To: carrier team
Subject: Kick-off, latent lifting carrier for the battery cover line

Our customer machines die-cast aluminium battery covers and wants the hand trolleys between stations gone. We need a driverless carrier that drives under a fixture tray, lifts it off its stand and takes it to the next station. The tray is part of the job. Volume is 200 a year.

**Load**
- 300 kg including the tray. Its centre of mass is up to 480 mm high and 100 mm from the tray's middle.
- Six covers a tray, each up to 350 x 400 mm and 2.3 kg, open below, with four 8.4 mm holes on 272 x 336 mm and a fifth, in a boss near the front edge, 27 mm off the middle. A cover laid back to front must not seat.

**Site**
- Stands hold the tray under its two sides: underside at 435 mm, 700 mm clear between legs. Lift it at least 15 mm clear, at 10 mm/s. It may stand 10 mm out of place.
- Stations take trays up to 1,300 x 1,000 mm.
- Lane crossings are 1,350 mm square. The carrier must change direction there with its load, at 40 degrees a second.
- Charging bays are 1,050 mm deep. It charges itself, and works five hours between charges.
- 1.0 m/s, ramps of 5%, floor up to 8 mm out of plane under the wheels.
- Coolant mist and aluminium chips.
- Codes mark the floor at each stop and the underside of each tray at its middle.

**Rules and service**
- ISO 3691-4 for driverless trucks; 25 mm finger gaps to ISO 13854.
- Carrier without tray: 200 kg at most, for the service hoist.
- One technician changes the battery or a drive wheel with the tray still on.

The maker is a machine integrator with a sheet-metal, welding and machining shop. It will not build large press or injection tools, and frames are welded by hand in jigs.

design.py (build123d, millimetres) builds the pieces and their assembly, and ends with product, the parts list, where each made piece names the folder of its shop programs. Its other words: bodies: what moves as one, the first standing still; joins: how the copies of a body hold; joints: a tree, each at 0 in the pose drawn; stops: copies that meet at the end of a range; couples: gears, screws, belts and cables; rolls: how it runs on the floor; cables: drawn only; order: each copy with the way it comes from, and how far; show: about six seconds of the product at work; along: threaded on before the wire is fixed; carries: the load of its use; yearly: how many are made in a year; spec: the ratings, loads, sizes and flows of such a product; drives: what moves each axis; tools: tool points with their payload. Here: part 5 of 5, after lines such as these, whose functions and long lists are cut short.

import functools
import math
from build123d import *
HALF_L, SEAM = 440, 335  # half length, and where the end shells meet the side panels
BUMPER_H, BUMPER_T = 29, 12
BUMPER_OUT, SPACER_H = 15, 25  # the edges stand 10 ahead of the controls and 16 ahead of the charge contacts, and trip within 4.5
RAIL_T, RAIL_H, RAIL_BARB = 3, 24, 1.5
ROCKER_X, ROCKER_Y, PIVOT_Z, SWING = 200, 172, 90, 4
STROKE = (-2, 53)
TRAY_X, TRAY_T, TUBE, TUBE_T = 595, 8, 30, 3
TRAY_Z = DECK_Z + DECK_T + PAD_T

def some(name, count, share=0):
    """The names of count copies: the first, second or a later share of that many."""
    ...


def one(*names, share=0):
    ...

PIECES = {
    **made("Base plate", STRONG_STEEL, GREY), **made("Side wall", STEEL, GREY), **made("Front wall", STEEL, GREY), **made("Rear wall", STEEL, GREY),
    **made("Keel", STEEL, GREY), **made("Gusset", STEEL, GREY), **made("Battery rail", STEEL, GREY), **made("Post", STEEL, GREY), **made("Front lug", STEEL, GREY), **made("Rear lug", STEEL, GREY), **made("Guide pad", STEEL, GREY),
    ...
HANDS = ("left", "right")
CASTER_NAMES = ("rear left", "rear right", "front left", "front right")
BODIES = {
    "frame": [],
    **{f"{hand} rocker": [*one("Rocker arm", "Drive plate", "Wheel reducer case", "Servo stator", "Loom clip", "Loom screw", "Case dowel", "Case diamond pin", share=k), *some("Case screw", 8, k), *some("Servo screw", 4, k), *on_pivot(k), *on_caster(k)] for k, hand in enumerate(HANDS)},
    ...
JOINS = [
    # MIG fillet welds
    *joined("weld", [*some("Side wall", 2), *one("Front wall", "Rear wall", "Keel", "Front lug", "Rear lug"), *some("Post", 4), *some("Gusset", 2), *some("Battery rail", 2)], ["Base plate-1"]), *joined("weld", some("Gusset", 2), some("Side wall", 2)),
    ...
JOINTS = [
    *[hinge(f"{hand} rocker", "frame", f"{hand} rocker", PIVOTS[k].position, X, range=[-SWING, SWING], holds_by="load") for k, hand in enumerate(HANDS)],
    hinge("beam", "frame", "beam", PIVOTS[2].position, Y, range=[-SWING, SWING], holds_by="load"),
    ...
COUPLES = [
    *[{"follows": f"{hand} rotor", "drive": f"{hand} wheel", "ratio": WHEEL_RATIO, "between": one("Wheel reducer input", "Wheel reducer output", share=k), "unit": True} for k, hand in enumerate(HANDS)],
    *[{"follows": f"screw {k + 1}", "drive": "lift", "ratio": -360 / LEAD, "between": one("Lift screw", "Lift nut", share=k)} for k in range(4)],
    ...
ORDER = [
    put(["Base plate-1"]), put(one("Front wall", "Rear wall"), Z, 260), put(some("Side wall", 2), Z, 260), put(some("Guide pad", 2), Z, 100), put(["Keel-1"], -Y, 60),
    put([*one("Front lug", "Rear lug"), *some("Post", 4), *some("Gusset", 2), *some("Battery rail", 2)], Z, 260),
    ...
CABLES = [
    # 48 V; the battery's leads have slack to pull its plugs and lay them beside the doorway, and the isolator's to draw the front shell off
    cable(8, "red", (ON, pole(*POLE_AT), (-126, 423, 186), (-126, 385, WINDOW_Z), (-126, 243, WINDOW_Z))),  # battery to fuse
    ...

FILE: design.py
product = {
    "name": "Latent lifting factory AGV with fixture tray",
    "yearly": 200,
    "pieces": PIECES,
    "bodies": BODIES,
    "joins": JOINS,
    "joints": JOINTS,
    "stops": [
        *[{"joint": f"{hand} rocker", "at": angle, "between": [f"Rocker arm-{k + 1}", f"Buffer-{2 * k + n}"]} for k, hand in enumerate(HANDS) for n, angle in ((1, SWING), (2, -SWING))],
        *[{"joint": "beam", "at": angle, "between": ["Cross beam-1", f"Buffer-{n}"]} for n, angle in ((5, -SWING), (6, SWING))],
        {"joint": "lift", "at": STROKE[0], "between": ["Guide column-1", "Guide bush-2"]},
        {"joint": "lift", "at": STROKE[1], "between": ["Stop washer-1", "Guide bush-1"]},
    ],
    "couples": COUPLES,
    "drives": [
        # 1.27 N m x 25 x 0.88; 3000 rpm gives 1.0 m/s
        *[{"joint": f"{hand} wheel", "by": one("Servo stator", "Servo rotor", share=k), "rated": 28, "peak": 84, "speed": 720, "brake": True} for k, hand in enumerate(HANDS)],
        # 0.64 N m x 20 x 0.88, on a 4 mm lead at 0.35; the drive stalls it at 9 kN, which deck (125 MPa) and casters (1.8 kN) bear
        {"joint": "lift", "by": one("Lift servo stator", "Lift servo rotor"), "rated": 6000, "peak": 9000, "speed": 10, "brake": True},
        # the drive limits the reducer to 25 N m, and 40 at peak, x 114 / 18; the pinion then pushes with 1400 and 2240 N, and 2650 N when the brake stops it
        {"joint": "turntable", "by": one("Turn servo stator", "Turn servo rotor"), "rated": 150, "peak": 240, "speed": 40, "brake": True},
    ],
    "tools": [{"on": "Deck plate-1", "at": [0, 0, TRAY_Z], "payload_kg": 300}],
    "rolls": {"along": [0, -1, 0], "wheels": [[f"{hand} wheel", f"Tyre-{k + 1}"] for k, hand in enumerate(HANDS)] + [[f"{name} caster", f"Caster wheels-{k + 1}"] for k, name in enumerate(CASTER_NAMES)]},
    "carries": [{"on": some("Deck pad", 4), "newtons": 2940}],
    "cables": CABLES,
    "order": ORDER,
    "show": [
        {"move": {"lift": 51}, "seconds": 1.5},
        {"move": {"roll": 500}, "seconds": 1.5},
        {"move": {"turntable": 180}, "seconds": 2},
        {"move": {"lift": 0}, "seconds": 1.5},
    ],
    "spec": {"grams": 214000, "size": [2 * TRAY_X, 2 * (HALF_L + BUMPER_OUT + RAIL_T + BUMPER_T), None], "volts": 48},
}
